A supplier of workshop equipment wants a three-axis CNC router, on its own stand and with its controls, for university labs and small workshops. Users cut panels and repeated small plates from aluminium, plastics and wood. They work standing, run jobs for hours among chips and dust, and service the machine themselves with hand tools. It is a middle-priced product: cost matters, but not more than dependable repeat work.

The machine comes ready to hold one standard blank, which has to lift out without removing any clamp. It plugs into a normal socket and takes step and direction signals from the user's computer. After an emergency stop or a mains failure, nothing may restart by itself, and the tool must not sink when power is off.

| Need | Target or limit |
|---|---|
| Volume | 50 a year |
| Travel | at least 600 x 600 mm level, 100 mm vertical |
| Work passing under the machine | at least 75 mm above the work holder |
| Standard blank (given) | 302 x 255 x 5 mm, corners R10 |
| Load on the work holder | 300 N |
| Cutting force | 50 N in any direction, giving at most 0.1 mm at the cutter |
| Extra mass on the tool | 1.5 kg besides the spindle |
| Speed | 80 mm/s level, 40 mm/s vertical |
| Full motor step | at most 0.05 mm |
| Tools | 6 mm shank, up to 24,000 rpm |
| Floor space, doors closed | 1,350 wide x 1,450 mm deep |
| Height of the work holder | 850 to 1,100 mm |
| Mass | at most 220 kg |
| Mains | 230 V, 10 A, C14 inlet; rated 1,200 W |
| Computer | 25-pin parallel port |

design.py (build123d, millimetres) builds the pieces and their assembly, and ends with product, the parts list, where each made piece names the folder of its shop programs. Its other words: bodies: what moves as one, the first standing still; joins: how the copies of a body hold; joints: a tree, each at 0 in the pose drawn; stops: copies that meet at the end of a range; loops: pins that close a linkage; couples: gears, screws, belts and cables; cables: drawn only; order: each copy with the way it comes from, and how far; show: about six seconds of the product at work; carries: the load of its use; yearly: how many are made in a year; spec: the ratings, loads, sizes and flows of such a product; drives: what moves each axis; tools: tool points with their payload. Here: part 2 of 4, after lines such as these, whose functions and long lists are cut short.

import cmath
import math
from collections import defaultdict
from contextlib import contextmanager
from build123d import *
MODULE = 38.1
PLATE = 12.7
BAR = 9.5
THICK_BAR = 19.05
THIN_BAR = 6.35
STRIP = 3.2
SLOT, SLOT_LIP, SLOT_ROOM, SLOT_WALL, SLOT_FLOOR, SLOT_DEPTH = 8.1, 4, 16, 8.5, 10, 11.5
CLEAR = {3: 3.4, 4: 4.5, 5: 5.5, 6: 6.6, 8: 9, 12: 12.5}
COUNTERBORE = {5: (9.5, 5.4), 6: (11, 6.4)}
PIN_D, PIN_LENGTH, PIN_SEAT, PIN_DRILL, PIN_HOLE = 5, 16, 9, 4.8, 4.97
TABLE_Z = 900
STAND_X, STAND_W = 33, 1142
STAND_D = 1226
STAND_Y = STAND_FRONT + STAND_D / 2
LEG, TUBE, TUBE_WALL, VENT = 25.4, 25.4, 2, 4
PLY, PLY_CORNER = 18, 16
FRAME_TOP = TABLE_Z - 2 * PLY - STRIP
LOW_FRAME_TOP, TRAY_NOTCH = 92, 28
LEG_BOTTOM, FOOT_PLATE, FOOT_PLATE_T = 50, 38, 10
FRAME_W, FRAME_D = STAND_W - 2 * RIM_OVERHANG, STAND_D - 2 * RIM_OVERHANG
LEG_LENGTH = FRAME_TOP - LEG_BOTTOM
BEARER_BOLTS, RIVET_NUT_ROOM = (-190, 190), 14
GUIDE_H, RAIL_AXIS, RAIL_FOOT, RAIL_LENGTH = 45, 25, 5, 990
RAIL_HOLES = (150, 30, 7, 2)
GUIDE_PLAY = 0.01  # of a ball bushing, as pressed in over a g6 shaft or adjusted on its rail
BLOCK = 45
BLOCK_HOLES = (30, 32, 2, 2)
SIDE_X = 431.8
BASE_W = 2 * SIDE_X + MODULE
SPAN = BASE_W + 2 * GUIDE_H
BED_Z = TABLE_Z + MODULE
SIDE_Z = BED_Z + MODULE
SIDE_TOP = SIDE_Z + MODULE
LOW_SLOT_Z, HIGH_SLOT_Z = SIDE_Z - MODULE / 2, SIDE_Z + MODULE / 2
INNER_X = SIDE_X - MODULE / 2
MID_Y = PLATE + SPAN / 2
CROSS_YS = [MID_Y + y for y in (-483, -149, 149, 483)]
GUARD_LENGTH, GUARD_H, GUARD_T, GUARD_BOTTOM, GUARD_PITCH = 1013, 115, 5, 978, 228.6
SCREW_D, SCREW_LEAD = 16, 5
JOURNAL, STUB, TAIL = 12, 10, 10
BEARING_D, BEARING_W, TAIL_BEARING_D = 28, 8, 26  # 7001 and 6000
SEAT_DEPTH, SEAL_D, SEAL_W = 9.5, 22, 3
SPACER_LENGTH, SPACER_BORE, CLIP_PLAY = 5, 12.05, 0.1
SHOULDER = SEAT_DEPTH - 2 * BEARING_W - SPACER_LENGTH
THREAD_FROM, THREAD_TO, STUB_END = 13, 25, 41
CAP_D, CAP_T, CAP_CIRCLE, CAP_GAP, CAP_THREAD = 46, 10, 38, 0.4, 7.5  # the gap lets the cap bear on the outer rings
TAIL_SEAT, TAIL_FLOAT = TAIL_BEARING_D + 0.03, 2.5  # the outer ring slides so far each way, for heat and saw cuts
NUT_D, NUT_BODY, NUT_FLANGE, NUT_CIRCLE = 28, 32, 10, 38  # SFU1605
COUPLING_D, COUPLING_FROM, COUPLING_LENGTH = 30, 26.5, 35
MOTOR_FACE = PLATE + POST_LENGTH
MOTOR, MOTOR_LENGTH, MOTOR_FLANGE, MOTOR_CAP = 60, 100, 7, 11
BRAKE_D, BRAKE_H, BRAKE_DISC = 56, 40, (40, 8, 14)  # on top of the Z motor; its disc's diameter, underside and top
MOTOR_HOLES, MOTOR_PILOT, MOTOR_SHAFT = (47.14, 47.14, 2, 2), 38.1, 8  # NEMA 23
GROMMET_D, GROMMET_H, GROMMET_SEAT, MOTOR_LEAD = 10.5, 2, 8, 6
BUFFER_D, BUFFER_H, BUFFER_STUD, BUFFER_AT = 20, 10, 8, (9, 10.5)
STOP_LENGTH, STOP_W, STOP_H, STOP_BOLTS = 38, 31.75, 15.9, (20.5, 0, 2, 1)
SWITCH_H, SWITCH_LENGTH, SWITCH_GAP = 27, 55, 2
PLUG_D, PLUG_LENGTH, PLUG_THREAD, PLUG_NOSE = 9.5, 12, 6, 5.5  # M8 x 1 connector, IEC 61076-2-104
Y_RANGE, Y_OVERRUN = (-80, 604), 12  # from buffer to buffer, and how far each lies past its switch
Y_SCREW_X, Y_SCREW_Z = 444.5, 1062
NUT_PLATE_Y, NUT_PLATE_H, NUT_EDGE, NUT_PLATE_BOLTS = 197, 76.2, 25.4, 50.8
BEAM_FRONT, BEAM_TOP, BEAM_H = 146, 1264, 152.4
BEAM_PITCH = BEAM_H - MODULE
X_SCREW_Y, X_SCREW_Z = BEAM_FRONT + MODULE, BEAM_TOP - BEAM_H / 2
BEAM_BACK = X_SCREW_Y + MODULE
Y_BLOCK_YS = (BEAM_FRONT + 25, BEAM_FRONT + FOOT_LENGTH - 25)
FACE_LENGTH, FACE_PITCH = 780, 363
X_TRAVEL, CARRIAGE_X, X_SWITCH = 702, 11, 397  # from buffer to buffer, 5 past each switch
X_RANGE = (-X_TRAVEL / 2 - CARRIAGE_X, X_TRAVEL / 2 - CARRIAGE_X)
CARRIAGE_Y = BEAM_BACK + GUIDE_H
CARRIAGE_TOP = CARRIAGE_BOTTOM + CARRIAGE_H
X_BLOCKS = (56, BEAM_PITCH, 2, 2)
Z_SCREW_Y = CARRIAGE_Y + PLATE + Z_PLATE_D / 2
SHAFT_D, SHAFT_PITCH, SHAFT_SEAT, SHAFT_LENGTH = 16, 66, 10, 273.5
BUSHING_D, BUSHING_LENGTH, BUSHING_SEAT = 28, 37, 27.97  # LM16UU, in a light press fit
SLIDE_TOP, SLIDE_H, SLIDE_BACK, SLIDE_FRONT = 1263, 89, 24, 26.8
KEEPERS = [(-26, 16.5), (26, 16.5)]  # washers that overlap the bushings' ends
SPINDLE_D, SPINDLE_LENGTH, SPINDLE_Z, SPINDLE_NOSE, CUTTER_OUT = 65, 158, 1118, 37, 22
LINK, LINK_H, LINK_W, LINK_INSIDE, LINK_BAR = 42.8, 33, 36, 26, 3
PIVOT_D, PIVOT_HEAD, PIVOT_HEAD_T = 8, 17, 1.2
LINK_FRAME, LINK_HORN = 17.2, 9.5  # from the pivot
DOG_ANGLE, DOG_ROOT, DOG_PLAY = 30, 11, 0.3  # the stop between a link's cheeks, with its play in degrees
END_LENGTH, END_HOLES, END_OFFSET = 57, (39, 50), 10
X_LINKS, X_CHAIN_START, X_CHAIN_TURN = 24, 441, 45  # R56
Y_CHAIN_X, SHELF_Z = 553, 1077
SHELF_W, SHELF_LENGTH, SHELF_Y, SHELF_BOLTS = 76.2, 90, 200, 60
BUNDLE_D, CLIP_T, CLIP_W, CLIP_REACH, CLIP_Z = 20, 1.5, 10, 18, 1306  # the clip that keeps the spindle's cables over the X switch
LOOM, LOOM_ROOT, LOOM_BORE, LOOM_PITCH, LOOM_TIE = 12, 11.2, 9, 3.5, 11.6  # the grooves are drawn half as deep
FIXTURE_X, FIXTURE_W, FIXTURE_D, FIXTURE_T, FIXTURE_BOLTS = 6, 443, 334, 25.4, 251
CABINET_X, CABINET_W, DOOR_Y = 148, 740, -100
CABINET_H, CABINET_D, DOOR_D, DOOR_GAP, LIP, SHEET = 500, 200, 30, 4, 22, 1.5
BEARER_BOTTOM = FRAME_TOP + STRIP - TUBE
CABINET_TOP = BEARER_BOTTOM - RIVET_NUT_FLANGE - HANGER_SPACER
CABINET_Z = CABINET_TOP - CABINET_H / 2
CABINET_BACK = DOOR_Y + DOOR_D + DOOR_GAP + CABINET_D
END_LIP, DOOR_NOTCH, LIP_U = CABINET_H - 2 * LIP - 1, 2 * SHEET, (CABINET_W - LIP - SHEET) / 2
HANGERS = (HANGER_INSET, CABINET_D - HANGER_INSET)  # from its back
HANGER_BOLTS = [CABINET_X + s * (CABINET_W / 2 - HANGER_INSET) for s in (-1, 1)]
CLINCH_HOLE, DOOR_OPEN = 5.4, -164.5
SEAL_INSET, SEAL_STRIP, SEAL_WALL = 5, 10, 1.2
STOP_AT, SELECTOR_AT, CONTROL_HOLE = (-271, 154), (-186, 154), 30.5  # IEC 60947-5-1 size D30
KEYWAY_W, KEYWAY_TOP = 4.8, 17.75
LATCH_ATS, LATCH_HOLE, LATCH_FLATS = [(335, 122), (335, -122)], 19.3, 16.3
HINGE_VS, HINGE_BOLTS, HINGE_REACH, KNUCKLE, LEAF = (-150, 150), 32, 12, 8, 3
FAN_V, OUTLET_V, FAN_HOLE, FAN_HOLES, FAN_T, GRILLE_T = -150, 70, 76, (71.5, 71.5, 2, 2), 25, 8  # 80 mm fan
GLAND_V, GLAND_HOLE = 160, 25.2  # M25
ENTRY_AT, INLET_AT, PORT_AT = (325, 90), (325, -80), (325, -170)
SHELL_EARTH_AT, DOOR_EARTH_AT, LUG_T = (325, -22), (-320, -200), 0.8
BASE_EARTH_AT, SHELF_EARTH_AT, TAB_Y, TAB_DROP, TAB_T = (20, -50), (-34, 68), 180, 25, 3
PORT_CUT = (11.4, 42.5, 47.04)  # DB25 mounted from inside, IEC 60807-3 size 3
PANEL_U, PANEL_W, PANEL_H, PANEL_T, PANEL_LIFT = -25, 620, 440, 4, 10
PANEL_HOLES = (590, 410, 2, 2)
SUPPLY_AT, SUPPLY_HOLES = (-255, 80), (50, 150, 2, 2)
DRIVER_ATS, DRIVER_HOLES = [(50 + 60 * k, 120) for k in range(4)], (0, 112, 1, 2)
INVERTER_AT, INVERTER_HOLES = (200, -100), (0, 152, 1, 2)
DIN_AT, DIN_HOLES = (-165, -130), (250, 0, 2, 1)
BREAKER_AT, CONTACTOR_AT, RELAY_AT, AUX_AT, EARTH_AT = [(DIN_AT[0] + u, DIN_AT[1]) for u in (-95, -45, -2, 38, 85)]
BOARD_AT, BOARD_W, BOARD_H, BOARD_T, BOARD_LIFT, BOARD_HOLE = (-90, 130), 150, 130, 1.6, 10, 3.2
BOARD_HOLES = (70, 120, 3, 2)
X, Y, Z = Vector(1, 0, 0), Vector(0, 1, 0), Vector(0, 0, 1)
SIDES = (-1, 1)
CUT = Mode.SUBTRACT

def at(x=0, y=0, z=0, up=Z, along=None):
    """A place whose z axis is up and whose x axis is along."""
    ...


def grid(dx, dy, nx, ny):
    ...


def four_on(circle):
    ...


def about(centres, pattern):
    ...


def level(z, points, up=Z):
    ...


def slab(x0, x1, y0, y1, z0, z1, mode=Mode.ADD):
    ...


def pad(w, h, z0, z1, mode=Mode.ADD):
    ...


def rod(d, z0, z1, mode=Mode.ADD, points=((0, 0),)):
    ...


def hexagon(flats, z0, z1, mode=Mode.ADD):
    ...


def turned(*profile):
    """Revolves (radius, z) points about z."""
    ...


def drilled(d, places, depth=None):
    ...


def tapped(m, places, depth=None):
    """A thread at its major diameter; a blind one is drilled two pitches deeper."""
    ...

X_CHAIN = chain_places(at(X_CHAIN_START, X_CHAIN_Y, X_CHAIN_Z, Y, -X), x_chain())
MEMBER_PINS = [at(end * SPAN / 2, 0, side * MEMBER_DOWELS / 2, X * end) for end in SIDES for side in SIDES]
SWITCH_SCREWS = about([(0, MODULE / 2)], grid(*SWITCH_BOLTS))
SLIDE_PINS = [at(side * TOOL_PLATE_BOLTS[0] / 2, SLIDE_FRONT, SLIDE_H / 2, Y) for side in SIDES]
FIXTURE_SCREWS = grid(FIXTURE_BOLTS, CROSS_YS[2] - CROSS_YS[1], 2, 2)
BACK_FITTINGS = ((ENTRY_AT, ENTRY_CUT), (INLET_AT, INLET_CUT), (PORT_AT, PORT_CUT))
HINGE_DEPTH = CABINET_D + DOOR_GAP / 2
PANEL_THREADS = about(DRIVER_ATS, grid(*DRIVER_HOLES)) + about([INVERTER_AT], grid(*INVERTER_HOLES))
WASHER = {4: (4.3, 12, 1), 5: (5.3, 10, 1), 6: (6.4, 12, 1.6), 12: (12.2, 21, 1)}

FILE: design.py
def make_standoff(flats, length, floor):
    with BuildPart() as standoff:
        hexagon(flats, 0, length)
        rod(3, -6, 0)
        rod(3, floor, length, CUT)
    return standoff.part


def make_levelling_foot():
    with BuildPart() as foot:
        turned((0, 0), (25, 0), (25, 6), (9, 14), (5, 14), (5, 70), (0, 70))
        hexagon(14, 14, 20)
    return foot.part


def make_slot_cover(length):
    half = [(6, 1), (6, 0), (SLOT / 2, 0), (SLOT / 2, -SLOT_LIP), (4.5, -SLOT_LIP), (3.9, -4.7), (3.2, -4.7), (3.2, 0)]
    with BuildPart() as cover:
        with BuildSketch(Plane.YZ):
            Polygon(*half, *[(-u, v) for u, v in reversed(half)], align=None)
        extrude(amount=length / 2, both=True)
    return cover.part


# ---------------------------------------------------------------- bought: motion

def make_round_rail():
    half = [(20, 0), (20, RAIL_FOOT), (9.25, RAIL_FOOT), (4, 17.8), (4, RAIL_AXIS)]
    with BuildPart() as rail:
        with BuildSketch(Plane.YZ):
            Polygon(*half, *[(-u, v) for u, v in reversed(half)], align=None)
            with Locations((0, RAIL_AXIS)):
                Circle((SHAFT_D - GUIDE_PLAY) / 2)
        extrude(amount=RAIL_LENGTH / 2, both=True)
        drilled(CLEAR[5], level(RAIL_FOOT, grid(*RAIL_HOLES)))
    return rail.part


def make_rail_block():
    with BuildPart() as block:
        with BuildSketch(Plane.YZ):
            Polygon((-BLOCK / 2, 12), (-11, 12), (0, RAIL_AXIS), (11, 12), (BLOCK / 2, 12), (BLOCK / 2, GUIDE_H), (-BLOCK / 2, GUIDE_H), align=None)
            with Locations((0, RAIL_AXIS)):
                Circle(SHAFT_D / 2, mode=CUT)
        extrude(amount=BLOCK / 2, both=True)
        drilled(5, level(GUIDE_H, grid(*BLOCK_HOLES)), 12)
        drilled(4, [at(0, side * BLOCK / 2, RAIL_AXIS, Y * side) for side in SIDES], 2)  # the screws that take up its play
    return block.part


def make_ball_screw(thread_length, tail):
    r, end = SCREW_D / 2 - 0.02, SHOULDER - thread_length
    profile = [(0, STUB_END), (STUB / 2 - 0.5, STUB_END), (STUB / 2, STUB_END - 0.5), (STUB / 2, THREAD_TO),
               (JOURNAL / 2, THREAD_TO), (JOURNAL / 2, SHOULDER), (r, SHOULDER)]
    for turn in range(1, int(thread_length / SCREW_LEAD)):  # the ball track is drawn as rings
        z = SHOULDER - turn * SCREW_LEAD
        profile += [(r, z + 1.6), (r - 1.3, z), (r, z - 1.6)]
    profile.append((r, end))
    if tail:
        groove = end - BEARING_W - CLIP_PLAY
        profile += [(TAIL / 2, end), (TAIL / 2, groove), (3.5, groove), (3.5, groove - 0.95), (TAIL / 2, groove - 0.95), (TAIL / 2, groove - 4)]
    with BuildPart() as screw:
        turned(*profile, (0, profile[-1][1]))
    return screw.part


def make_ball_nut():
    with BuildPart() as nut:
        with BuildSketch():
            Circle(24)
            Rectangle(48, 40, mode=Mode.INTERSECT)
        extrude(amount=-NUT_FLANGE)
        rod(NUT_D - 0.04, 0, NUT_BODY)
        Hole(SCREW_D / 2)
        drilled(CLEAR[5], level(0, four_on(NUT_CIRCLE) + grid(NUT_CIRCLE, 0, 2, 1)))
    return nut.part


def make_locknut():
    with BuildPart() as nut:
        rod(17, 0, 1)
        with BuildSketch(Plane.XY.offset(1)):
            RectangleRounded(19, 19, 3)
        extrude(amount=7)
        Hole(JOURNAL / 2)
        drilled(3, [at(9.5, 0, 4.5, X)], 1.5)
    return nut.part


def make_coupling():
    middle = COUPLING_LENGTH / 2
    with BuildPart() as coupling:
        rod(COUPLING_D, 0, COUPLING_LENGTH)
        for z in (middle - 6, middle + 4.5):
            rod(COUPLING_D, z, z + 1.5, CUT)
        rod(20, 0, COUPLING_LENGTH)
        rod(STUB, 0, middle, CUT)
        Hole(MOTOR_SHAFT / 2)
        drilled(6, [at(COUPLING_D / 2, 9, z, X) for z in (5, COUPLING_LENGTH - 5)], 9)  # its clamp screws
    return coupling.part


def motor_section():
    with BuildSketch() as section:
        Rectangle(MOTOR, MOTOR)
        with GridLocations(MOTOR, MOTOR, 2, 2):
            RectangleRounded(23, 23, 5, mode=CUT)
        fillet([v for v in section.vertices() if max(abs(v.X), abs(v.Y)) > MOTOR / 2 - 0.1], 2)
    return section.sketch


def make_motor_flange():
    """The motor's face is on z = 0 and its shaft points to -z."""
    with BuildPart() as flange:
        with BuildSketch():
            RectangleRounded(MOTOR, MOTOR, 5)
        extrude(amount=MOTOR_FLANGE)
        rod(MOTOR_PILOT - 0.05, -1.6, 0)
        Hole(MOTOR_SHAFT / 2 + 0.03)
        drilled(5.2, level(0, grid(*MOTOR_HOLES)))
    return flange.part


def make_motor_stator():
    with BuildPart() as stator:
        with BuildSketch(Plane.XY.offset(MOTOR_FLANGE)):
            add(motor_section())
            Circle(18, mode=CUT)
            with PolarLocations(20.5, 8, 22.5):  # the slots between its eight poles
                Rectangle(9, 4, mode=CUT)
        extrude(amount=MOTOR_LENGTH - MOTOR_FLANGE - MOTOR_CAP)
    return stator.part


MOTOR_OUTLET = at(MOTOR / 2, 0, MOTOR_LENGTH - MOTOR_CAP / 2, X)


def make_motor_cap():
    with BuildPart() as cap:
        with BuildSketch(Plane.XY.offset(MOTOR_LENGTH - MOTOR_CAP)):
            add(motor_section())
        extrude(amount=MOTOR_CAP)
        Hole(MOTOR_SHAFT / 2 + 0.03)
        drilled(10, [at(z=MOTOR_LENGTH)], 3)
        with Locations((0, 0, MOTOR_LENGTH)), PolarLocations(29, 4, 29):
            Hole(1.6, 1.5)
        drilled(GROMMET_SEAT, [MOTOR_OUTLET], 2 * GROMMET_H)
    return cap.part


def make_motor_grommet():
    with BuildPart() as grommet:
        rod(GROMMET_D, 0, GROMMET_H)
        fillet(grommet.edges().sort_by(Axis.Z)[-1], GROMMET_H / 2)
        rod(GROMMET_SEAT, -2 * GROMMET_H, 0)
        drilled(MOTOR_LEAD, [at(z=GROMMET_H)], GROMMET_H)
    return grommet.part


def make_motor_rotor():
    with BuildPart() as rotor:
        rod(MOTOR_SHAFT, -24, MOTOR_LENGTH - 3)
        rod(35.4, MOTOR_FLANGE + 0.1, MOTOR_LENGTH - MOTOR_CAP - 0.1)
        slab(MOTOR_SHAFT / 2 - 0.5, MOTOR_SHAFT, -4, 4, -24, -6, CUT)
    return rotor.part


def make_z_motor_rotor():
    """With the brake's disc on its rear shaft."""
    d, low, high = BRAKE_DISC
    with BuildPart() as rotor:
        add(make_motor_rotor())
        rod(MOTOR_SHAFT, MOTOR_LENGTH - 3, MOTOR_LENGTH + high)
        rod(d, MOTOR_LENGTH + low, MOTOR_LENGTH + high)
    return rotor.part


def make_z_motor_brake():
    d, low, high = BRAKE_DISC
    with BuildPart() as brake:
        rod(BRAKE_D, MOTOR_LENGTH, MOTOR_LENGTH + BRAKE_H)
        rod(MOTOR_SHAFT + 0.06, MOTOR_LENGTH, MOTOR_LENGTH + low, CUT)
        rod(d + 0.2, MOTOR_LENGTH + low - 0.1, MOTOR_LENGTH + high + 0.1, CUT)
    return brake.part


def make_buffer(d, height):
    with BuildPart() as buffer:
        rod(d, 0, height)
        rod(5, -BUFFER_STUD, 0)
    return buffer.part


def make_proximity_switch(length):
    with BuildPart() as switch:
        rod(12, 0, length)
        rod(8, length, length + PLUG_THREAD)  # a threaded socket, whose flat keys the plug
        rod(PLUG_NOSE + 0.1, length + 1, length + PLUG_THREAD, CUT)
        slab(2.1, 3, -2, 2, length + 1, length + PLUG_THREAD)
    return switch.part


def make_switch_plug():
    with BuildPart() as plug:  # its coupling nut is drawn as one with it
        rod(PLUG_NOSE, 1.2, PLUG_THREAD)
        slab(2, 3, -3, 3, 0, PLUG_THREAD, CUT)
        turned((0, PLUG_THREAD), (4, PLUG_THREAD), (4, 0), (PLUG_D / 2, 0), (PLUG_D / 2, PLUG_LENGTH - 4), (3.5, PLUG_LENGTH), (0, PLUG_LENGTH))
    return plug.part


PLUG_PINS, PLUG_TOP = SPINDLE_LENGTH + 16, SPINDLE_LENGTH + 30


def make_spindle_body():
    with BuildPart() as body:
        rod(SPINDLE_D, 0, SPINDLE_LENGTH)
        chamfer(body.edges().filter_by(GeomType.CIRCLE), 3)
        rod(28, SPINDLE_LENGTH, PLUG_TOP)  # keyed round plug in its socket
        hexagon(29, SPINDLE_LENGTH + 6, SPINDLE_LENGTH + 14)
        rod(25.5, PLUG_PINS, PLUG_TOP, CUT)
        rod(15.06, 0, 140, CUT)
        rod(31, 30, 120, CUT)
        with Locations((0, 0, SPINDLE_LENGTH)), PolarLocations(22, 8):
            Hole(4, 5)
    return body.part


def make_spindle_rotor():
    with BuildPart() as rotor:
        rod(15, -SPINDLE_NOSE, 138)
        rod(30, 30.1, 119.9)
        hexagon(17, -SPINDLE_NOSE, 12 - SPINDLE_NOSE)  # ER11 collet nut
        rod(6, -SPINDLE_NOSE, 28 - SPINDLE_NOSE, CUT)
    return rotor.part


def make_cutter():
    with BuildPart() as cutter:
        rod(6, 0, 50)
        for side in SIDES:
            slab(0, side * 3, side * 0.8, side * 3, 0, 16, CUT)
    return cutter.part


# ---------------------------------------------------------------- bought: cable chain

CHEEK_SPLIT = (LINK_W + LINK_INSIDE) / 4
OUTER_CHEEK, INNER_CHEEK = (CHEEK_SPLIT + 0.1, LINK_W / 2), (LINK_INSIDE / 2, CHEEK_SPLIT - 0.1)


def in_layer(layer):
    return Plane.XY.offset(layer[0]), Plane.XY.offset(-layer[1])


def cheeks(pivot, way, layer, length):
    """A pair of side plates round a pivot."""
    with BuildSketch(*in_layer(layer)) as plates:
        with Locations((pivot + way * length / 2, 0)):
            Rectangle(length, LINK_H)
        with Locations((pivot, 0)):
            Circle(LINK_H / 2)
    extrude(plates.sketch, layer[1] - layer[0], dir=Z)
    drilled(PIVOT_D + (0.1 if layer == INNER_CHEEK else 0), [at(pivot)])
    if layer == OUTER_CHEEK:
        drilled(PIVOT_HEAD, [at(pivot, 0, side * LINK_W / 2) for side in SIDES], PIVOT_HEAD_T)


def horns(pivot, way, layer):
    """They reach from the frame round the neighbour's cheeks."""
    with BuildSketch(*in_layer(layer)) as plates:
        with Locations((pivot + way * (LINK_FRAME + LINK_HORN) / 2, 0)):
            Rectangle(LINK_FRAME - LINK_HORN, LINK_H)
        with Locations((pivot, 0)):
            Circle(LINK_H / 2 + 0.5, mode=CUT)
    extrude(plates.sketch, layer[1] - layer[0], dir=Z)


def sectors(pivot, layer, inner, outer, first, last, mode):
    with BuildSketch(*in_layer(layer)) as plates, Locations((pivot, 0)):
        Polygon((0, 0), *[(X * 2 * outer).rotate(Axis.Z, angle) for angle in (first, last)], align=None)
        Circle(outer, mode=Mode.INTERSECT)
        Circle(inner, mode=CUT)
    extrude(plates.sketch, layer[1] - layer[0], dir=Z, mode=mode)


def fork_end():
    """Outer cheeks round the origin, each with a dog on its inside."""
    cheeks(0, 1, OUTER_CHEEK, LINK_FRAME)
    horns(0, 1, INNER_CHEEK)
    sectors(0, (INNER_CHEEK[0], OUTER_CHEEK[0]), DOG_ROOT + 0.2, LINK_FRAME + 1, -DOG_ANGLE / 2, DOG_ANGLE / 2, Mode.ADD)


def tongue_end(pivot, turn):
    """Inner cheeks, whose notches stop the next link's dogs at straight and at that turn."""
    cheeks(pivot, -1, INNER_CHEEK, LINK_FRAME)
    horns(pivot, -1, OUTER_CHEEK)
    sectors(pivot, INNER_CHEEK, DOG_ROOT, LINK_FRAME, -DOG_ANGLE / 2 - DOG_PLAY, turn + DOG_ANGLE / 2 + DOG_PLAY, CUT)


def chain_frame(x0, x1):
    slab(x0, x1, -LINK_H / 2, LINK_H / 2, -LINK_W / 2, LINK_W / 2)
    slab(x0, x1, LINK_BAR - LINK_H / 2, LINK_H / 2 - LINK_BAR, -LINK_INSIDE / 2, LINK_INSIDE / 2, CUT)


def make_chain_link(turn):
    """From the pivot at the origin to the next along x; the chain curls toward +y."""
    with BuildPart() as link:
        chain_frame(LINK_FRAME, LINK - LINK_FRAME)  # the bar that snaps open is drawn as one with the link
        fork_end()
        tongue_end(LINK, turn)
    return link.part


def make_chain_end(way):
    with BuildPart() as end:
        chain_frame(way * LINK_FRAME, way * END_LENGTH)
        if way > 0:
            fork_end()
        else:
            tongue_end(0, X_CHAIN_TURN)
        for side in SIDES:
            slab(way * 28, way * (END_LENGTH - 4), -11.5, 11.5, side * (LINK_INSIDE / 2 + 1), side * LINK_W / 2, CUT)
        slab(way * 34, way * END_LENGTH, -LINK_H / 2, LINK_H / 2, END_OFFSET - 3.8, END_OFFSET + 4)  # solid round the bolts
        drilled(5.3, [at(way * x, 0, END_OFFSET, Y) for x in END_HOLES])
    return end.part


def make_chain_pivot():
    with BuildPart() as pivot:
        rod(PIVOT_D, LINK_INSIDE / 2, LINK_W / 2)
        rod(PIVOT_HEAD, LINK_W / 2 - PIVOT_HEAD_T, LINK_W / 2 + 0.3)
        drilled(2.5, [at(z=LINK_W / 2)], 3)
    return pivot.part


# ---------------------------------------------------------------- bought: cabinet

def make_hinge_leaf(fixed):
    """About the pin; the fixed leaf lies toward +y."""
    way, r = (1 if fixed else -1), KNUCKLE / 2
    with BuildPart() as leaf:
        slab(r - LEAF, r, way * (r + 0.3), way * 18, -25, 25)
        for z0, z1 in ((-25, -10), (10, 25)) if fixed else ((-9.9, 9.9),):
            rod(KNUCKLE, z0, z1)
            slab(r - LEAF, r, 0, way * KNUCKLE, z0, z1)
        rod(4 if fixed else 4.1, -10, 10, Mode.ADD if fixed else CUT)
        drilled(CLEAR[4], [at(0, way * HINGE_REACH, side * HINGE_BOLTS / 2, X) for side in SIDES])
    return leaf.part


def seal_band(inset, width, z):
    with BuildSketch(Plane.XY.offset(z)) as band:
        for edge, mode in ((inset, Mode.ADD), (inset + width, CUT)):
            RectangleRounded(CABINET_W - 2 * edge, CABINET_H - 2 * edge, LIP - edge, mode=mode)
    return band.sketch


def make_door_seal():
    with BuildPart() as seal:  # drawn as squeezed, from 5.5 high; that takes 95 N, half of it at the latches
        extrude(seal_band(SEAL_INSET, SEAL_STRIP, 0), DOOR_GAP)
        extrude(seal_band(SEAL_INSET + SEAL_WALL, SEAL_STRIP - 2 * SEAL_WALL, SEAL_WALL), DOOR_GAP - 2 * SEAL_WALL, mode=CUT)
        drilled(1, [at(0, CABINET_H / 2 - SEAL_INSET - SEAL_STRIP, DOOR_GAP / 2, -Y)], 2 * SEAL_WALL)  # vent
    return seal.part


CAM_DEPTH = DOOR_D + DOOR_GAP + SHEET


def make_latch_housing():
    with BuildPart() as housing:
        turned((4.05, 0.1 - CAM_DEPTH), (9.5, 0.1 - CAM_DEPTH), (9.5, 0), (12, 0), (11, 3), (7.6, 3), (7.6, -2), (4.05, -2))
        for side in SIDES:
            slab(-10, 10, side * 8, side * 10, -CAM_DEPTH, 0, CUT)
    return housing.part


def make_latch_cam():
    with BuildPart() as cam:
        rod(15, -1.9, 2.5)
        pad(1.6, 11, 0.5, 2.5, CUT)
        rod(8, -CAM_DEPTH, 0)
        pad(5.6, 5.6, -CAM_DEPTH - 2.9, -CAM_DEPTH)
        rod(4, -CAM_DEPTH - 3, 8 - CAM_DEPTH, CUT)
    return cam.part


def make_latch_tongue():
    with BuildPart() as tongue:
        slab(-8, 26, -8, 8, -CAM_DEPTH - 3, -CAM_DEPTH)
        for side in SIDES:  # ramps that draw the seal in
            with Locations(Pos(9, side * 3, -CAM_DEPTH) * Rot(-side * 25, 0, 0)):
                Box(20, 14, 3, align=(Align.MIN, Align.CENTER, Align.MIN), mode=CUT)
        pad(5.65, 5.65, -CAM_DEPTH - 3, -CAM_DEPTH, CUT)
    return tongue.part


def make_control_bezel():
    with BuildPart() as bezel:
        turned((0, -16), (15, -16), (15, 0), (18.5, 0), (18.5, 9), (16.5, 13), (14, 13), (14, 10), (6.05, 10), (6.05, -10), (0, -10))
        slab(-2.2, 2.2, 14, KEYWAY_TOP - 0.3, 0.2 - SHEET, 0)
    return bezel.part


STOP_STROKE, SELECTOR_ON = 5, -70


def make_stop_head():
    with BuildPart() as head:
        rod(39, 22, 33)
        fillet(head.edges().sort_by(Axis.Z)[-1], 5)
        rod(24, 32.6, 33, CUT)
        rod(12, STOP_STROKE - 10, 22)
    return head.part


def make_selector_knob():
    with BuildPart() as knob:
        rod(12, -9.9, 11)
        rod(27, 10.1, 16)
        with BuildSketch(Plane.XY.offset(16)) as grip:
            Polygon((-13, -5), (24, -3), (24, 3), (-13, 5), align=None)
            fillet(grip.vertices(), 2)
        extrude(amount=13)
    return knob.part


CONTACT_DEPTH = 45


def make_contact_block():
    with BuildPart() as block:
        rod(40, 0, 16)
        pad(30, 42, 16, CONTACT_DEPTH)
        rod(30, 0, 16, CUT)
    return block.part


def make_earth_lug():
    with BuildPart() as lug:
        rod(8, 0, LUG_T)
        slab(0, 8, -2.5, 2.5, 0, LUG_T)
        slab(8, 16, -2.5, 2.5, 0, 4)
        Hole(WASHER[4][0] / 2)
    return lug.part


def make_gland():
    with BuildPart() as gland:
        rod(25, -9, 0)
        hexagon(30, 0, 5)
        rod(24, 5, 9)
        hexagon(29, 9, 24)
        Hole(8.1)
    return gland.part


def make_fan():
    with BuildPart() as fan:
        with BuildSketch():
            RectangleRounded(80, 80, 4)
            Circle(FAN_HOLE / 2, mode=CUT)
            Circle(16)
            with PolarLocations(27, 7):
                Rectangle(24, 2)
        extrude(amount=FAN_T)
        drilled(CLEAR[4], level(0, grid(*FAN_HOLES)))
    return fan.part


def make_grille():
    with BuildPart() as grille:
        with BuildSketch():
            RectangleRounded(86, 86, 5)
            with GridLocations(0, 7, 1, 9):
                Rectangle(60, 4, mode=CUT)
        extrude(amount=GRILLE_T)
        drilled(CLEAR[4], level(0, grid(*FAN_HOLES)))
    return grille.part


FLANGE_T, SOCKET_DEPTH, ENTRY_PITCH = 3, 14, 14
EARTH_WIRE = 3
CHAIN_LANES = {"spindle": (7, -2, -6), "thermistor": (6, -10.3, -9.8), "z motor": (MOTOR_LEAD, -7, 2.8), "x motor": (MOTOR_LEAD, 7, -9.5), "z switch": (4, 0, 3),
               "x left": (4, 6, -1.5), "x right": (4, 6, 3), "earth": (EARTH_WIRE, -11, -3)}  # diameter, and place in a link; each rolls at 7.5 diameters or more
GROMMETS = grid(0, ENTRY_PITCH, 1, len(CHAIN_LANES) + 1)


def make_back_fitting(cut, cables=False):
    """A flanged socket or entry plate that reaches through the wall at z = 0."""
    w, h, screws = cut
    with BuildPart() as fitting:
        pad(w + 6, screws + 10, -FLANGE_T, 0)
        pad(w - 0.6, h - 0.6, 0, SOCKET_DEPTH)
        drilled(CLEAR[3], level(0, grid(0, screws, 1, 2)))
        if cables:
            for d, place in zip([lane[0] for lane in CHAIN_LANES.values()] + [EARTH_WIRE], level(0, GROMMETS)):
                drilled(d + 0.2, [place])
        else:
            pad(w - 4, h - 4, -FLANGE_T, SOCKET_DEPTH - 4, CUT)
    return fitting.part


JACK_POST, PORT_BOSS = 4.8, 5


def make_computer_socket():
    """DB25, IEC 60807-3 size 3. Its flange lies on z = 0, inside the wall."""
    screws = grid(0, PORT_CUT[2], 1, 2)
    with BuildPart() as socket:
        pad(12.5, 53, 0, 1)
        pad(10.7, 41.3, 1, SOCKET_DEPTH - SHEET)
        rod(5, 1, PORT_BOSS, points=screws)
        with BuildSketch() as shell:
            Trapezoid(38.4, 7.9, 80, rotation=90)
            fillet(shell.vertices(), 2)
        extrude(amount=-6)
        tapped(3, level(0, screws))
    return socket.part

def make_cable_clip():
    """Its tab lies on z = 0 round the screw, and its eye runs along y."""
    with BuildPart() as clip:
        with BuildSketch(Plane.XZ):
            Polygon((-5, 0), (CLIP_REACH, 0), (CLIP_REACH, CLIP_T), (-5, CLIP_T), align=None)
            with Locations((CLIP_REACH, BUNDLE_D / 2 + 1)):
                Circle(BUNDLE_D / 2 + 1)
                Circle(BUNDLE_D / 2, mode=CUT)
        extrude(amount=CLIP_W / 2, both=True)
        Hole(CLEAR[4] / 2)
    return clip.part


def make_cable_tie(d):
    with BuildPart() as tie:
        rod(d + 2, -1, 1)
        slab(d / 2, d / 2 + 4, -2.2, 2.2, -2.2, 2.2)
        Hole(d / 2 + 0.05)
    return tie.part


def loom_planes(points):
    """Across each crest and each root of a corrugated tube that curves through these points."""
    path = Edge.make_spline([Vector(point) for point in points])
    steps = 2 * round(path.length / LOOM_PITCH)
    return [Plane(place) for place in path.locations([k / steps for k in range(steps + 1)], frame_method=FrameMethod.CORRECTED)]


def make_loom(points):
    planes = loom_planes(points)
    with BuildPart() as loom:
        loft([Face(Wire.make_circle((LOOM_ROOT if k % 2 else LOOM) / 2, plane)) for k, plane in enumerate(planes)], ruled=True, clean=False)
        loft([Face(Wire.make_circle(LOOM_BORE / 2, plane)) for plane in planes[::2]], ruled=True, clean=False, mode=CUT)
    return loom.part


def make_motor_supply():
    with BuildPart() as supply:
        pad(115, 215, 0, 30)
        slab(-57.5, 57.5, -107.5, -92, 18, 30, CUT)
        drilled(56, [at(15, 55, 30)], 2)
        drilled(4, level(0, grid(*SUPPLY_HOLES)), 8)
    return supply.part


def make_driver():
    with BuildPart() as driver:
        pad(34, 118, 0, FLANGE_T)
        pad(34, 102, FLANGE_T, 76)
        slab(-12, -2, 8, 46, 76, 86)
        slab(-12, -2, -46, -8, 76, 86)
        for z in range(12, 72, 8):
            slab(9, 17, -51, 51, z, z + 5, CUT)
        drilled(CLEAR[4], level(0, grid(*DRIVER_HOLES)))
    return driver.part


def make_inverter():
    with BuildPart() as inverter:
        pad(85, 164, 0, FLANGE_T)
        pad(85, 142, FLANGE_T, 113)
        slab(-42.5, 42.5, -71, -45, 70, 113, CUT)
        slab(-28, 28, 0, 60, 113, 117)
        drilled(CLEAR[4], level(0, grid(*INVERTER_HOLES)))
    return inverter.part


def make_din_rail():
    half = [(13.5, 0), (13.5, 6.5), (17.5, 6.5), (17.5, 7.5), (12.5, 7.5), (12.5, 1)]  # EN 60715, 35 x 7.5
    with BuildPart() as rail:
        with BuildSketch(Plane.YZ):
            Polygon(*half, *[(-u, v) for u, v in reversed(half)], align=None)
        extrude(amount=DIN_HOLES[0] / 2 + 10, both=True)
        drilled(CLEAR[4], level(0, grid(*DIN_HOLES)))
    return rail.part


BREAKER, CONTACTOR, RELAY, AUX_SUPPLY, EARTH_BLOCK = (36, 82, 52), (45, 78, 70), (16, 78, 48), (35, 90, 46), (30, 56, 38)  # width, height, level of the terminals


def make_din_unit(w, h, terminals):
    with BuildPart() as unit:
        pad(w, h, 4, terminals)
        pad(w, h / 2, terminals, terminals + 16)
        pad(w, 35.05, 6.45, 7.5, CUT)
        pad(w, 33.6, 4, 6.5, CUT)
    return unit.part


# ---------------------------------------------------------------- where each copy goes, in the order of assembly

PLACES, BODIES = defaultdict(list), {"frame": []}
ORDER, JOINS, JOINTS, STOPS, COUPLES, LOOPS, DRIVES = [], [], [], [], [], [], []
BENCHES = [ORDER]


def copies(piece, places, body="frame"):
    names = []
    for place in places if isinstance(places, list) else [places]:
        PLACES[piece].append(place)
        names.append(f"{piece}-{len(PLACES[piece])}")
    BODIES.setdefault(body, []).extend(names)
    return names


def put(names, way, travel):
    """way is the side that they come from, or a list of moves from their place outward."""
    BENCHES[-1].append({"put": names, "path": way} if isinstance(way, list) else {"put": names, "from": way, "travel": travel})
    return names


def up_of(place):
    return place.z_axis.direction


def fit(piece, places, body="frame", way=None, travel=30):
    """Puts in copies of a piece; unless told otherwise they come down their own z axis."""
    return put(copies(piece, places, body), way or up_of(PLACES[piece][-1]), travel)


def screw_in(piece, places, body="frame"):
    return fit(piece, places, body, travel=int(piece.rpartition("x")[2]) + 2)


def join(names, other, how):
    JOINS.extend([name, other, how] for name in names)


def on(frame, z, points, up=Z):
    return [frame * place for place in level(z, points, up)]


def build_dowels(piece, frame, seats, body):
    for seat in seats:
        join(fit("Dowel", frame * seat * Pos(0, 0, -PIN_SEAT), body, travel=PIN_LENGTH), piece, "press")


def joint(name, kind, parent, body, place, **words):
    JOINTS.append({"name": name, "type": kind, "on": parent, "moves": body, "at": place.position, "axis": up_of(place), **words})


@contextmanager
def built_aside(name, way, travel=None):
    BENCHES.append([])
    yield
    steps = BENCHES.pop()
    BENCHES[-1].append({"group": name, "steps": steps})
    put(["@" + name], way, travel)


def build_earth_stud(face, body, thickness=SHEET):
    fit("Earth stud", face * at(z=-thickness, up=-Z), body)
    for k, piece in enumerate(("Earth lock washer", "Earth lug", "Nut M4")):
        fit(piece, face * Pos(0, 0, k * LUG_T), body)


def build_earth_screw(face, body):
    for k, piece in enumerate(("Earth lock washer", "Earth lug", "Earth screw")):
        fit(piece, face * Pos(0, 0, k * LUG_T), body)


STAND_EARTH = at(STAND_X + (FRAME_W - TUBE - TAB_T) / 2, TAB_Y, FRAME_TOP - TUBE - TAB_DROP, -X, -Z)


def build_stand():
    """MIG-welded frame, rim and plywood top."""
    leg_x, leg_y, rail_x, rail_y = (FRAME_W - LEG) / 2, (FRAME_D - LEG) / 2, (FRAME_W - TUBE) / 2, (FRAME_D - TUBE) / 2
    levels = (LOW_FRAME_TOP - TUBE / 2, FRAME_TOP - TUBE / 2)
    corners = {(sx, sy): (STAND_X + sx * leg_x, STAND_Y + sy * leg_y) for sx in SIDES for sy in SIDES}
    plates = fit("Foot plate", level(LEG_BOTTOM - FOOT_PLATE_T, corners.values()))
    legs = dict(zip(corners, fit("Leg", [at(x, y, LEG_BOTTOM + LEG_LENGTH / 2, Y * -sy, Z) for (_, sy), (x, y) in corners.items()], way=Z)))
    for plate, leg in zip(plates, legs.values()):
        join([plate], leg, "weld")
    for z in levels:
        sides = fit("Side rail", [at(STAND_X + s * rail_x, STAND_Y, z, -Z, Y) for s in SIDES], way=Z, travel=TABLE_Z - z)
        ends = fit("End rail", [at(STAND_X, STAND_Y + s * rail_y, z, -Z) for s in SIDES], way=Z, travel=TABLE_Z - z)
        for s, side, end in zip(SIDES, sides, ends):
            join([legs[s, -1], legs[s, 1]], side, "weld")
            join([legs[-1, s], legs[1, s]], end, "weld")
        if z < LOW_FRAME_TOP:
            join(sides + ends, *fit("Bottom tray", at(STAND_X, STAND_Y, LOW_FRAME_TOP), travel=LEG_LENGTH), "weld")
    for piece, ys in (("Bearer", CROSS_YS[1:3]), ("Hanger", [CABINET_BACK - depth for depth in HANGERS])):
        for rail in fit(piece, [at(STAND_X, y, BEARER_BOTTOM + TUBE / 2) for y in ys]):
            join(sides, rail, "weld")
    for s, side, end in zip(SIDES, sides, ends):
        join(fit("End rim", at(STAND_X, STAND_Y + s * STAND_D / 2, FRAME_TOP, Z, X * -s)), end, "weld")
        join(fit("Side rim", at(STAND_X + s * STAND_W / 2, STAND_Y, FRAME_TOP, Z, Y * s)), side, "weld")
    join(fit("Earth tab", STAND_EARTH * Pos(0, 0, -TAB_T), way=X), sides[1], "weld")
    build_earth_stud(STAND_EARTH, "frame", TAB_T)
    for k, depth in enumerate(HANGERS, 1):
        join(fit("Rivet nut", [at(x, CABINET_BACK - depth, BEARER_BOTTOM, -Z) for x in HANGER_BOLTS]), f"Hanger-{k}", "crimp")
    for k, y in enumerate(CROSS_YS[1:3], 1):
        join(fit("Rivet nut", [at(x, y, BEARER_BOTTOM + TUBE) for x in BEARER_BOLTS]), f"Bearer-{k}", "crimp")
    fit("Nut M10", level(LEG_BOTTOM - FOOT_PLATE_T, corners.values(), -Z), travel=10)
    fit("Levelling foot", level(0, corners.values()), way=-Z, travel=50)
    for layer in (2, 1):
        fit("Table sheet", at(STAND_X, STAND_Y, TABLE_Z - layer * PLY))


CABINET = at(CABINET_X, CABINET_BACK, CABINET_Z, -Y)
PANEL = CABINET * Pos(0, 0, SHEET + PANEL_LIFT + PANEL_T)
DOOR = CABINET * Pos(0, 0, CABINET_BACK - DOOR_Y)
CABINET_ENDS = {s: CABINET * at(s * CABINET_W / 2, 0, 0, X * -s, Z) for s in SIDES}
HINGES = [at(CABINET_X - (CABINET_W + KNUCKLE) / 2, CABINET_BACK - HINGE_DEPTH, CABINET_Z + v) for v in HINGE_VS]
SHELL_EARTH, DOOR_EARTH = CABINET * at(*SHELL_EARTH_AT, SHEET), DOOR * at(*DOOR_EARTH_AT, -SHEET, -Z)


def build_panel():
    with built_aside("panel", -Y, CABINET_D):
        fit("Mounting panel", PANEL * Pos(0, 0, -PANEL_T))
        fit("Motor supply", on(PANEL, 0, [SUPPLY_AT]))
        screw_in("Button screw M4x8", on(PANEL, -PANEL_T, about([SUPPLY_AT], grid(*SUPPLY_HOLES)), -Z))
        fit("Stepper driver", on(PANEL, 0, DRIVER_ATS))
        fit("Inverter", on(PANEL, 0, [INVERTER_AT]))
        screw_in("Button screw M4x8", on(PANEL, FLANGE_T, PANEL_THREADS))
        rail, = fit("DIN rail", on(PANEL, 0, [DIN_AT]))
        for piece, place in (("Earth block", EARTH_AT), ("Control supply", AUX_AT), ("Reset relay", RELAY_AT), ("Contactor", CONTACTOR_AT), ("Breaker", BREAKER_AT)):
            join(fit(piece, on(PANEL, 0, [place]), way=-X, travel=DIN_HOLES[0]), rail, "clamp")
        screw_in("Button screw M4x8", on(PANEL, 1, about([DIN_AT], grid(*DIN_HOLES))))
        posts = about([BOARD_AT], grid(*BOARD_HOLES))
        fit("Board standoff", on(PANEL, 0, posts))
        fit("Interface board", on(PANEL, BOARD_LIFT, [BOARD_AT]))
        screw_in("Button screw M3x6", on(PANEL, BOARD_LIFT + BOARD_T, posts))


def hinge_screws(offset, x):
    return [hinge * at(x, offset, s * HINGE_BOLTS / 2, X if x > KNUCKLE / 2 else -X) for hinge in HINGES for s in SIDES]


def build_door():
    with built_aside("door", [X * -16, Y * -80]):
        door, = fit("Door", DOOR * at(up=-Z), "door")
        join(fit("Door lip", [DOOR * at(s * LIP_U, 0, -DOOR_D, Z, X * s) for s in SIDES], "door", Y), door, "weld")  # seams and corners closed and ground flush
        for hinge in HINGES:
            put(copies("Hinge body leaf", hinge) + copies("Hinge door leaf", hinge, "door"), -X, 20)
        screw_in("Button screw M4x10", hinge_screws(-HINGE_REACH, KNUCKLE / 2 - LEAF), "door")
        fit("Locking nut M4", hinge_screws(-HINGE_REACH, KNUCKLE / 2 + SHEET), "door", [X * 30, Y * 30])
        join(fit("Door seal", DOOR * at(z=-DOOR_D, up=-Z), "door"), door, "glue")
        build_earth_stud(DOOR_EARTH, "door")
        stop, selector = on(DOOR, 0, [STOP_AT, SELECTOR_AT])
        pair = put(copies("Stop bezel", stop, "door") + copies("Stop head", stop, "stop head"), -Y, 30)
        joint("stop", "slide", "door", "stop head", stop, range=[-STOP_STROKE, 0], holds_by=pair)
        pair = put(copies("Selector bezel", selector, "door") + copies("Selector knob", selector * Rot(0, 0, -55), "selector knob"), -Y, 30)
        joint("selector", "hinge", "door", "selector knob", selector, range=[SELECTOR_ON, 0], holds_by=pair)
        fit("Contact block", on(DOOR, -SHEET, [STOP_AT, SELECTOR_AT], -Z), "door")
        for k, latch in enumerate(on(DOOR, 0, LATCH_ATS), 1):
            body = f"latch {k}"
            pair = put(copies("Latch housing", latch, "door") + copies("Latch cam", latch, body), -Y, 30)
            fit("Latch nut", latch * at(z=-SHEET, up=-Z, along=Y), "door", travel=40)
            fit("Latch tongue", latch, body, Y, 10)
            screw_in("Button screw M4x8", latch * at(z=-CAM_DEPTH - 3, up=-Z), body)
            joint(body, "hinge", "door", body, latch, range=[0, 90], holds_by=pair)
    screw_in("Button screw M4x8", hinge_screws(HINGE_REACH, KNUCKLE / 2 - LEAF))
    joint("door", "hinge", "frame", "door", HINGES[0], range=[DOOR_OPEN, 0], after={"latch 1": 90, "latch 2": 90}, holds_by="hand")
    STOPS.append({"joint": "door", "at": DOOR_OPEN, "between": [door, "Leg-1"]})


def build_cabinet():
    left, right = CABINET_ENDS[-1], CABINET_ENDS[1]
    bolts = [(x, CABINET_BACK - depth) for x in HANGER_BOLTS for depth in HANGERS]
    fan, outlet, studs = [(CABINET_D / 2, -FAN_V)], [(CABINET_D / 2, OUTLET_V)], about([(PANEL_U, 0)], grid(*PANEL_HOLES))
    with built_aside("cabinet", [Z * -30, Y * -300]):
        shell, = fit("Cabinet shell", CABINET)
        with built_aside("hinge end", -X, 30):
            end, = fit("Cabinet left end", left)
            join(fit("Clinch nut M4", hinge_screws(HINGE_REACH, KNUCKLE / 2 + SHEET)), end, "press")
        join([end, *fit("Cabinet right end", right, way=X)], shell, "weld")  # TIG corner seams, on across the lips
        fit("Filter grille", on(left, 0, fan, -Z))
        screw_in("Button screw M4x40", on(left, -GRILLE_T, about(fan, grid(*FAN_HOLES)), -Z))
        fit("Fan", on(left, SHEET, fan), travel=40)
        fit("Locking nut M4", on(left, SHEET + FAN_T, about(fan, grid(*FAN_HOLES))))
        fit("Filter grille", on(right, 0, outlet, -Z))
        screw_in("Button screw M4x16", on(right, -GRILLE_T, about(outlet, grid(*FAN_HOLES)), -Z))
        fit("Locking nut M4", on(right, SHEET, about(outlet, grid(*FAN_HOLES))))
        fit("Cable gland", right * at(CABINET_D / 2, GLAND_V, 0, -Z))
        fit("Gland nut", right * at(CABINET_D / 2, GLAND_V, SHEET))
        for piece, (place, cut) in zip(("Cable entry plate", "Mains inlet"), BACK_FITTINGS):
            fit(piece, on(CABINET, 0, [place]), way=Y)
            screw_in("Button screw M3x8", on(CABINET, -FLANGE_T, about([place], grid(0, cut[2], 1, 2)), -Z))
            fit("Nut M3", on(CABINET, SHEET, about([place], grid(0, cut[2], 1, 2))))
        fit("Computer socket", on(CABINET, SHEET, [PORT_AT]))
        fit("Jack post", on(CABINET, 0, about([PORT_AT], grid(0, PORT_CUT[2], 1, 2)), -Z))
        build_earth_stud(SHELL_EARTH, "frame")
        screw_in("Button screw M6x25", on(CABINET, 0, studs, -Z))
        fit("Panel spacer", on(CABINET, SHEET, studs))
        build_panel()
        fit("Nut M6", on(PANEL, 0, studs))
        fit("Hanger spacer", level(CABINET_TOP, bolts))
    for x, y in bolts:
        inward = Vector(math.copysign(30, CABINET_X - x), math.copysign(30, CABINET_BACK - CABINET_D / 2 - y))
        fit("Washer M6", at(x, y, CABINET_TOP - SHEET, -Z), way=[Z * -40, inward, Y * -220])
        fit("Cap screw M6x40", at(x, y, CABINET_TOP - SHEET - WASHER[6][2], -Z), way=[Z * -42, inward, Z * -20, Y * -220])
    build_door()


Y_DRIVES = {s: at(s * Y_SCREW_X, PLATE, Y_SCREW_Z, -Y) for s in SIDES}
Y_SCREWS = {-1: "left y screw", 1: "right y screw"}
X_DRIVE = at(SPAN / 2, X_SCREW_Y, X_SCREW_Z, X, -Y)
Z_DRIVE = at(CARRIAGE_X, Z_SCREW_Y, CARRIAGE_TOP - PLATE, Z, -Y)
TAIL_Z = CAP_T - TAIL_FLOAT - BEARING_W - SPAN
LONG_THREAD = SHOULDER - TAIL_Z - BEARING_W - CLIP_PLAY


def build_slide_block(seat):
    shafts = grid(SHAFT_PITCH, 0, 2, 1)
    block, = fit("Slide block", seat, "slide")
    for z, way in ((SLIDE_H - BUSHING_LENGTH, Z), (0, -Z)):
        join(fit("Ball bushing", on(seat, z, shafts), "slide", way, BUSHING_LENGTH + 2), block, "press")
    for keepers in (on(seat, SLIDE_H, KEEPERS), on(seat, 0, KEEPERS, -Z)):
        fit("Keeper washer", keepers, "slide")
        screw_in("Button screw M4x8", [keeper * Pos(0, 0, WASHER[4][2]) for keeper in keepers], "slide")
    build_dowels(block, seat, SLIDE_PINS, "slide")


def build_screw(name, axis, drive, fixed, moving, carrier, seat, thickness, long=True):
    """A ball screw with its nut, the piece that the nut drives, and its bearings."""
    nut_place = seat * at(z=thickness, up=-Z, along=X if long else Y)
    screw, nut = put(copies("Ball screw" if long else "Z ball screw", drive, name) + copies("Ball nut" if long else "Z ball nut", nut_place, moving), Z, 30)
    joint(name, "hinge", fixed, name, drive)
    turns = -360 / SCREW_LEAD * up_of(drive).dot({"x": X, "y": Y, "z": Z}[axis])
    COUPLES.append({"follows": name, "drive": axis, "ratio": turns, "between": [screw, nut], "unit": True})
    way, travel = -up_of(seat), (seat.position - drive.position).length + 90
    if long:
        fit(carrier, seat, moving, way, travel)
    else:
        with built_aside(carrier.lower(), way, travel):
            build_slide_block(seat)
    screw_in("Cap screw M5x20", on(seat, thickness + NUT_FLANGE, four_on(NUT_CIRCLE)), moving)
    fit("Bearing spacer", drive * Pos(0, 0, SHOULDER), name, travel=60)
    cap_place = drive * Pos(0, 0, -CAP_GAP - CAP_T)
    with built_aside(name + " cap", up_of(drive), 60):
        cap, = fit("Bearing cap" if long else "Z bearing cap", cap_place, fixed)
        join(fit("Shaft seal", cap_place, fixed), cap, "press")
    for k in (2, 1):
        place = drive * Pos(0, 0, SEAT_DEPTH - k * BEARING_W)
        put(copies("Thrust bearing inner ring", place, name) + copies("Thrust bearing outer ring", place, fixed), up_of(drive), 60)
    if long:
        place = drive * Pos(0, 0, TAIL_Z)
        put(copies("Tail bearing inner ring", place, name) + copies("Tail bearing outer ring", place, fixed), -up_of(drive), 20)
        join(fit("Tail clip", drive * Pos(0, 0, TAIL_Z - 0.92), name, -drive.x_axis.direction, 15), screw, "snap")
        fit("Tail housing", drive * at(z=CAP_T - SPAN, up=-Z), fixed)


def close_bearings(name, drive, fixed, through_plate=False):
    if through_plate:
        screw_in("Cap screw M4x20", on(drive, PLATE, four_on(CAP_CIRCLE)), fixed)
    else:
        screw_in("Cap screw M4x16", on(drive, -CAP_GAP - CAP_T, four_on(CAP_CIRCLE), -Z), fixed)
    fit("Bearing spacer", drive * Pos(0, 0, SEAT_DEPTH), name, travel=40)
    seal = fit("Shaft seal", drive * Pos(0, 0, PLATE - SEAL_W), fixed, travel=40)
    fit("Locknut", drive * Pos(0, 0, SEAT_DEPTH + SPACER_LENGTH), name)
    coupling = fit("Coupling", drive * Pos(0, 0, COUPLING_FROM), name)
    join(coupling, BODIES[name][0], "clamp")
    return seal


def close_tail(drive, fixed):
    screw_in("Cap screw M4x16", on(drive, CAP_T - SPAN, four_on(CAP_CIRCLE)), fixed)


def build_motor(name, axis, drive, fixed, speed):
    """The motor holds 3 N m, pulls out at 2.1 and runs with 1.2; a 5 mm lead gives 1130 N for each N m."""
    coupling, face = BODIES[name][-1], drive * Pos(0, 0, MOTOR_FACE)
    kind = "Z motor" if axis == "z" else "Motor"
    case = copies(f"{kind} flange", face, fixed) + copies(f"{kind} stator", face, fixed) + copies(f"{kind} end cap", face, fixed)
    case += copies(f"{kind} grommet", face * MOTOR_OUTLET, fixed)
    if axis == "z":
        case += copies("Z motor brake", face, fixed)
    rotor = copies(f"{kind} rotor", face, name)
    put(case + rotor, up_of(drive), 30)
    join(rotor, coupling, "clamp")
    DRIVES.append({"joint": axis, "by": [case[1], rotor[0]], "rated": 1350, "peak": 2370, "speed": speed, "brake": axis == "z"})
    return on(face, MOTOR_FLANGE, grid(*MOTOR_HOLES))


def build_spaced_motor(name, axis, drive, fixed):
    fit("Motor spacer", on(drive, PLATE, grid(*MOTOR_HOLES)), fixed)
    screw_in("Cap screw M5x16", build_motor(name, axis, drive, fixed, 80), fixed)


def build_rail(rail, fixed, moving, blocks):
    fit("Round rail", rail, fixed)
    screw_in("Cap screw M5x12", on(rail, RAIL_FOOT, grid(*RAIL_HOLES)), fixed)
    for along in sorted(blocks):
        fit("Rail block", rail * Pos(along, 0, 0), moving, rail.x_axis.direction, SPAN)


def build_switch(bracket, tip, body):
    """Its target passes the tip sideways, and the bracket is set along its slot."""
    with built_aside(f"switch {len(PLACES['Switch bracket']) + 1}", up_of(bracket), 60):
        fit("Switch bracket", bracket, body)
        fit("Proximity switch", tip, body, travel=SWITCH_LENGTH)
        for nut in (at(0, STRIP, SWITCH_H, Y), at(0, 0, SWITCH_H, -Y)):
            fit("Switch washer", bracket * nut, body, travel=SWITCH_LENGTH)
            fit("Switch nut", bracket * nut * Pos(0, 0, WASHER[12][2]), body, travel=SWITCH_LENGTH)
    screw_in("Button screw M5x12", on(bracket, STRIP, SWITCH_SCREWS), body)


def build_stops(axis, blocks, body, travel, striker):
    """A block at each end of the travel, with its buffer toward the other."""
    for block, other, end in zip(blocks, reversed(blocks), travel):
        way = math.copysign(1, block.x_axis.direction.dot(other.position - block.position))
        with built_aside(f"stop {len(PLACES['Stop block']) + 1}", Z, 20):
            fit("Stop block", block, body)
            buffer, = fit("Buffer", block * at(way * STOP_LENGTH / 2, *BUFFER_AT, X * way), body)
        screw_in("Button screw M8x25", on(block, STOP_H, grid(*STOP_BOLTS)), body)
        STOPS.append({"joint": axis, "at": end, "between": [striker, buffer]})


def under(frames, points):
    return [place for frame in frames for place in on(frame, 0, points)]


def y_switch(side, y):
    """Bracket and tip of a switch that looks down on a rail block."""
    return (at(side * BASE_W / 2, y, SIDE_TOP, X * side, Y * -side),
            at(side * (BASE_W / 2 + SWITCH_H), y, LOW_SLOT_Z + BLOCK / 2 + SWITCH_GAP))


GUARDS = {s: at(s * INNER_X, MID_Y, HIGH_SLOT_Z, X * -s, Y * -s) for s in SIDES}
STOP_REACH = BUFFER_H + STOP_LENGTH / 2
Y_STOP_YS = (NUT_PLATE_Y + Y_RANGE[0] - STOP_REACH, NUT_PLATE_Y + PLATE + Y_RANGE[1] + STOP_REACH)
Y_HOME, Y_LIMIT = (y + end + s * (BLOCK / 2 - Y_OVERRUN) for y, end, s in zip(Y_BLOCK_YS, Y_RANGE, SIDES))
Y_SWITCHES = [y_switch(-1, Y_HOME), y_switch(1, Y_HOME), y_switch(1, Y_LIMIT)]
X_SWITCHES = [(at(s * X_SWITCH, BEAM_BACK, BEAM_TOP, Z, -X), at(s * X_SWITCH, CARRIAGE_Y - SWITCH_GAP, BEAM_TOP + SWITCH_H, -Y)) for s in SIDES]
BASE_EARTH = Y_DRIVES[1] * at(*BASE_EARTH_AT, 0, -Z, -Y)
SHELF = at(SPAN / 2 + PLATE, SHELF_Y, SHELF_Z, -Z, Y)
GANTRY_EARTH = SHELF * at(*SHELF_EARTH_AT, 0, -Z)


def build_base():
    bolts = [(x, y) for y in CROSS_YS[1:3] for x in BEARER_BOLTS]
    members = fit("Cross member", [at(0, y, BED_Z - MODULE / 2) for y in CROSS_YS])
    fit("T-nut M5", level(BED_Z, about([(FIXTURE_X, MID_Y)], FIXTURE_SCREWS)), way=X, travel=BASE_W)
    screw_in("Cap screw M6x80", level(BED_Z - SLOT_DEPTH, bolts))
    for k, s in enumerate(SIDES, 1):
        member, guard = at(s * SIDE_X, MID_Y, SIDE_Z, X * s, Y * s), GUARDS[s]
        feet = [at(s * (INNER_X - MODULE / 2), y, BED_Z) for y in CROSS_YS]
        backs = [at(s * INNER_X, y, LOW_SLOT_Z, X * -s) for y in CROSS_YS]
        stops = [at(s * SIDE_X, y, SIDE_TOP, Z, Y * -s) for y in Y_STOP_YS]
        brackets = [bracket for bracket, _ in Y_SWITCHES if bracket.position.X * s > 0]
        fit("T-nut M8", feet, way=X * s, travel=80)
        with built_aside("left side" if s < 0 else "right side", Z, 50):
            build_dowels(*fit("Side member", member), member, MEMBER_PINS, "frame")
            build_rail(member * Pos(0, -MODULE / 2, MODULE / 2), "frame", "gantry", [s * (y - MID_Y) for y in Y_BLOCK_YS])
            fit("T-nut M8", backs + under(stops, grid(*STOP_BOLTS)), way=Y, travel=SPAN)
            fit("T-nut M5", on(guard, 0, grid(GUARD_PITCH, 0, 5, 1)) + under(brackets, SWITCH_SCREWS), way=Y, travel=SPAN)
        fit("Corner bracket", [at(s * INNER_X, y, BED_Z, Z, Y * s) for y in CROSS_YS], way=X * -s)
        for places in (feet, backs):
            screw_in("Button screw M8x16", [place * Pos(0, 0, THIN_BAR) for place in places])
        build_stops("y", stops, "frame", Y_RANGE, f"Y nut plate-{k}")
    plates = fit("Left motor plate", Y_DRIVES[-1]) + fit("Right motor plate", Y_DRIVES[1])
    build_earth_screw(BASE_EARTH, "frame")
    bars = at(0, 0, SIDE_Z, -Y), at(0, 2 * MID_Y, SIDE_Z, Y)
    fit("End bar", bars[0])
    screw_in("Button screw M8x40", on(bars[0], BAR, grid(2 * SIDE_X, MODULE, 2, 2)))
    for s, plate in zip(SIDES, plates):
        name, drive = Y_SCREWS[s], Y_DRIVES[s]
        with built_aside(name, Y, 60):
            build_screw(name, "y", drive, "frame", "gantry", "Y nut plate", at(s * Y_SCREW_X, NUT_PLATE_Y, Y_SCREW_Z, Y, X * s), PLATE)
        join(close_bearings(name, drive, "frame"), plate, "press")
        fit("Left tail plate" if s < 0 else "Right tail plate", drive * Pos(0, 0, -SPAN - PLATE), way=Y)
        close_tail(drive, "frame")
        build_spaced_motor(name, "y", drive, "frame")
    for switch in Y_SWITCHES:
        build_switch(*switch, "frame")
    for guard in GUARDS.values():
        fit("Chip guard", guard, way=Z, travel=GUARD_H)
        screw_in("Button screw M5x12", on(guard, GUARD_T, grid(GUARD_PITCH, 0, 5, 1)))
    fit("End bar", bars[1])
    screw_in("Button screw M8x40", on(bars[1], BAR, grid(2 * SIDE_X, MODULE, 2, 2)))
    join(fit("Slot cover", at(0, CROSS_YS[0] - MODULE / 2, BED_Z - MODULE / 2, -Y), travel=10), members[0], "snap")
    joint("y", "slide", "frame", "gantry", at(BASE_W / 2 + RAIL_AXIS, Y_BLOCK_YS[0], LOW_SLOT_Z, Y), range=Y_RANGE)


def bolt_upright(s, kind, points):
    depth = COUNTERBORE[int(kind[-4])][1] if kind.startswith("Cap") else 0
    screw_in(kind, [at(s * (SPAN / 2 + PLATE - depth), y, z, X * s) for y, z in points], "gantry")


def build_upright(s):
    upright, = fit("Left upright" if s < 0 else "Right upright", at(s * SPAN / 2 + min(s, 0) * PLATE, X_SCREW_Y, X_SCREW_Z, X), "gantry", X * s)
    return upright


def build_beam(s, face):
    member = at(0, X_SCREW_Y, X_SCREW_Z + s * BEAM_PITCH / 2)
    stops = [at(end * ((X_TRAVEL + THICK_BAR) / 2 + STOP_REACH), BEAM_BACK - MODULE / 2, BEAM_TOP - BEAM_PITCH) for end in SIDES]
    with built_aside("lower beam" if s < 0 else "upper beam", -X, 30):
        beam, = fit("Beam member", member, "gantry")
        build_dowels(beam, member, MEMBER_PINS, "gantry")
        build_rail(member * at(0, MODULE, 0, Y), "gantry", "carriage", [CARRIAGE_X + side * X_BLOCKS[0] / 2 for side in SIDES])
        on_top = under([bracket for bracket, _ in X_SWITCHES], SWITCH_SCREWS) if s > 0 else []
        fit("T-nut M5", on(face, 0, about([(0, s * BEAM_PITCH / 2)], grid(FACE_PITCH, 0, 3, 1))) + on_top, "gantry", X, SPAN)
        if s < 0:
            fit("T-nut M8", under(stops, grid(*STOP_BOLTS)), "gantry", X, SPAN)
            build_stops("x", stops, "gantry", X_RANGE, "X nut bracket-1")
        else:
            fit("Double T-nut", X_CHAIN[0] * at(-sum(END_HOLES) / 2, -LINK_H / 2, END_OFFSET, Y), "gantry", X)
            join(fit("Beam slot cover", at(0, BEAM_BACK - MODULE / 2, BEAM_TOP), "gantry", travel=10), beam, "snap")
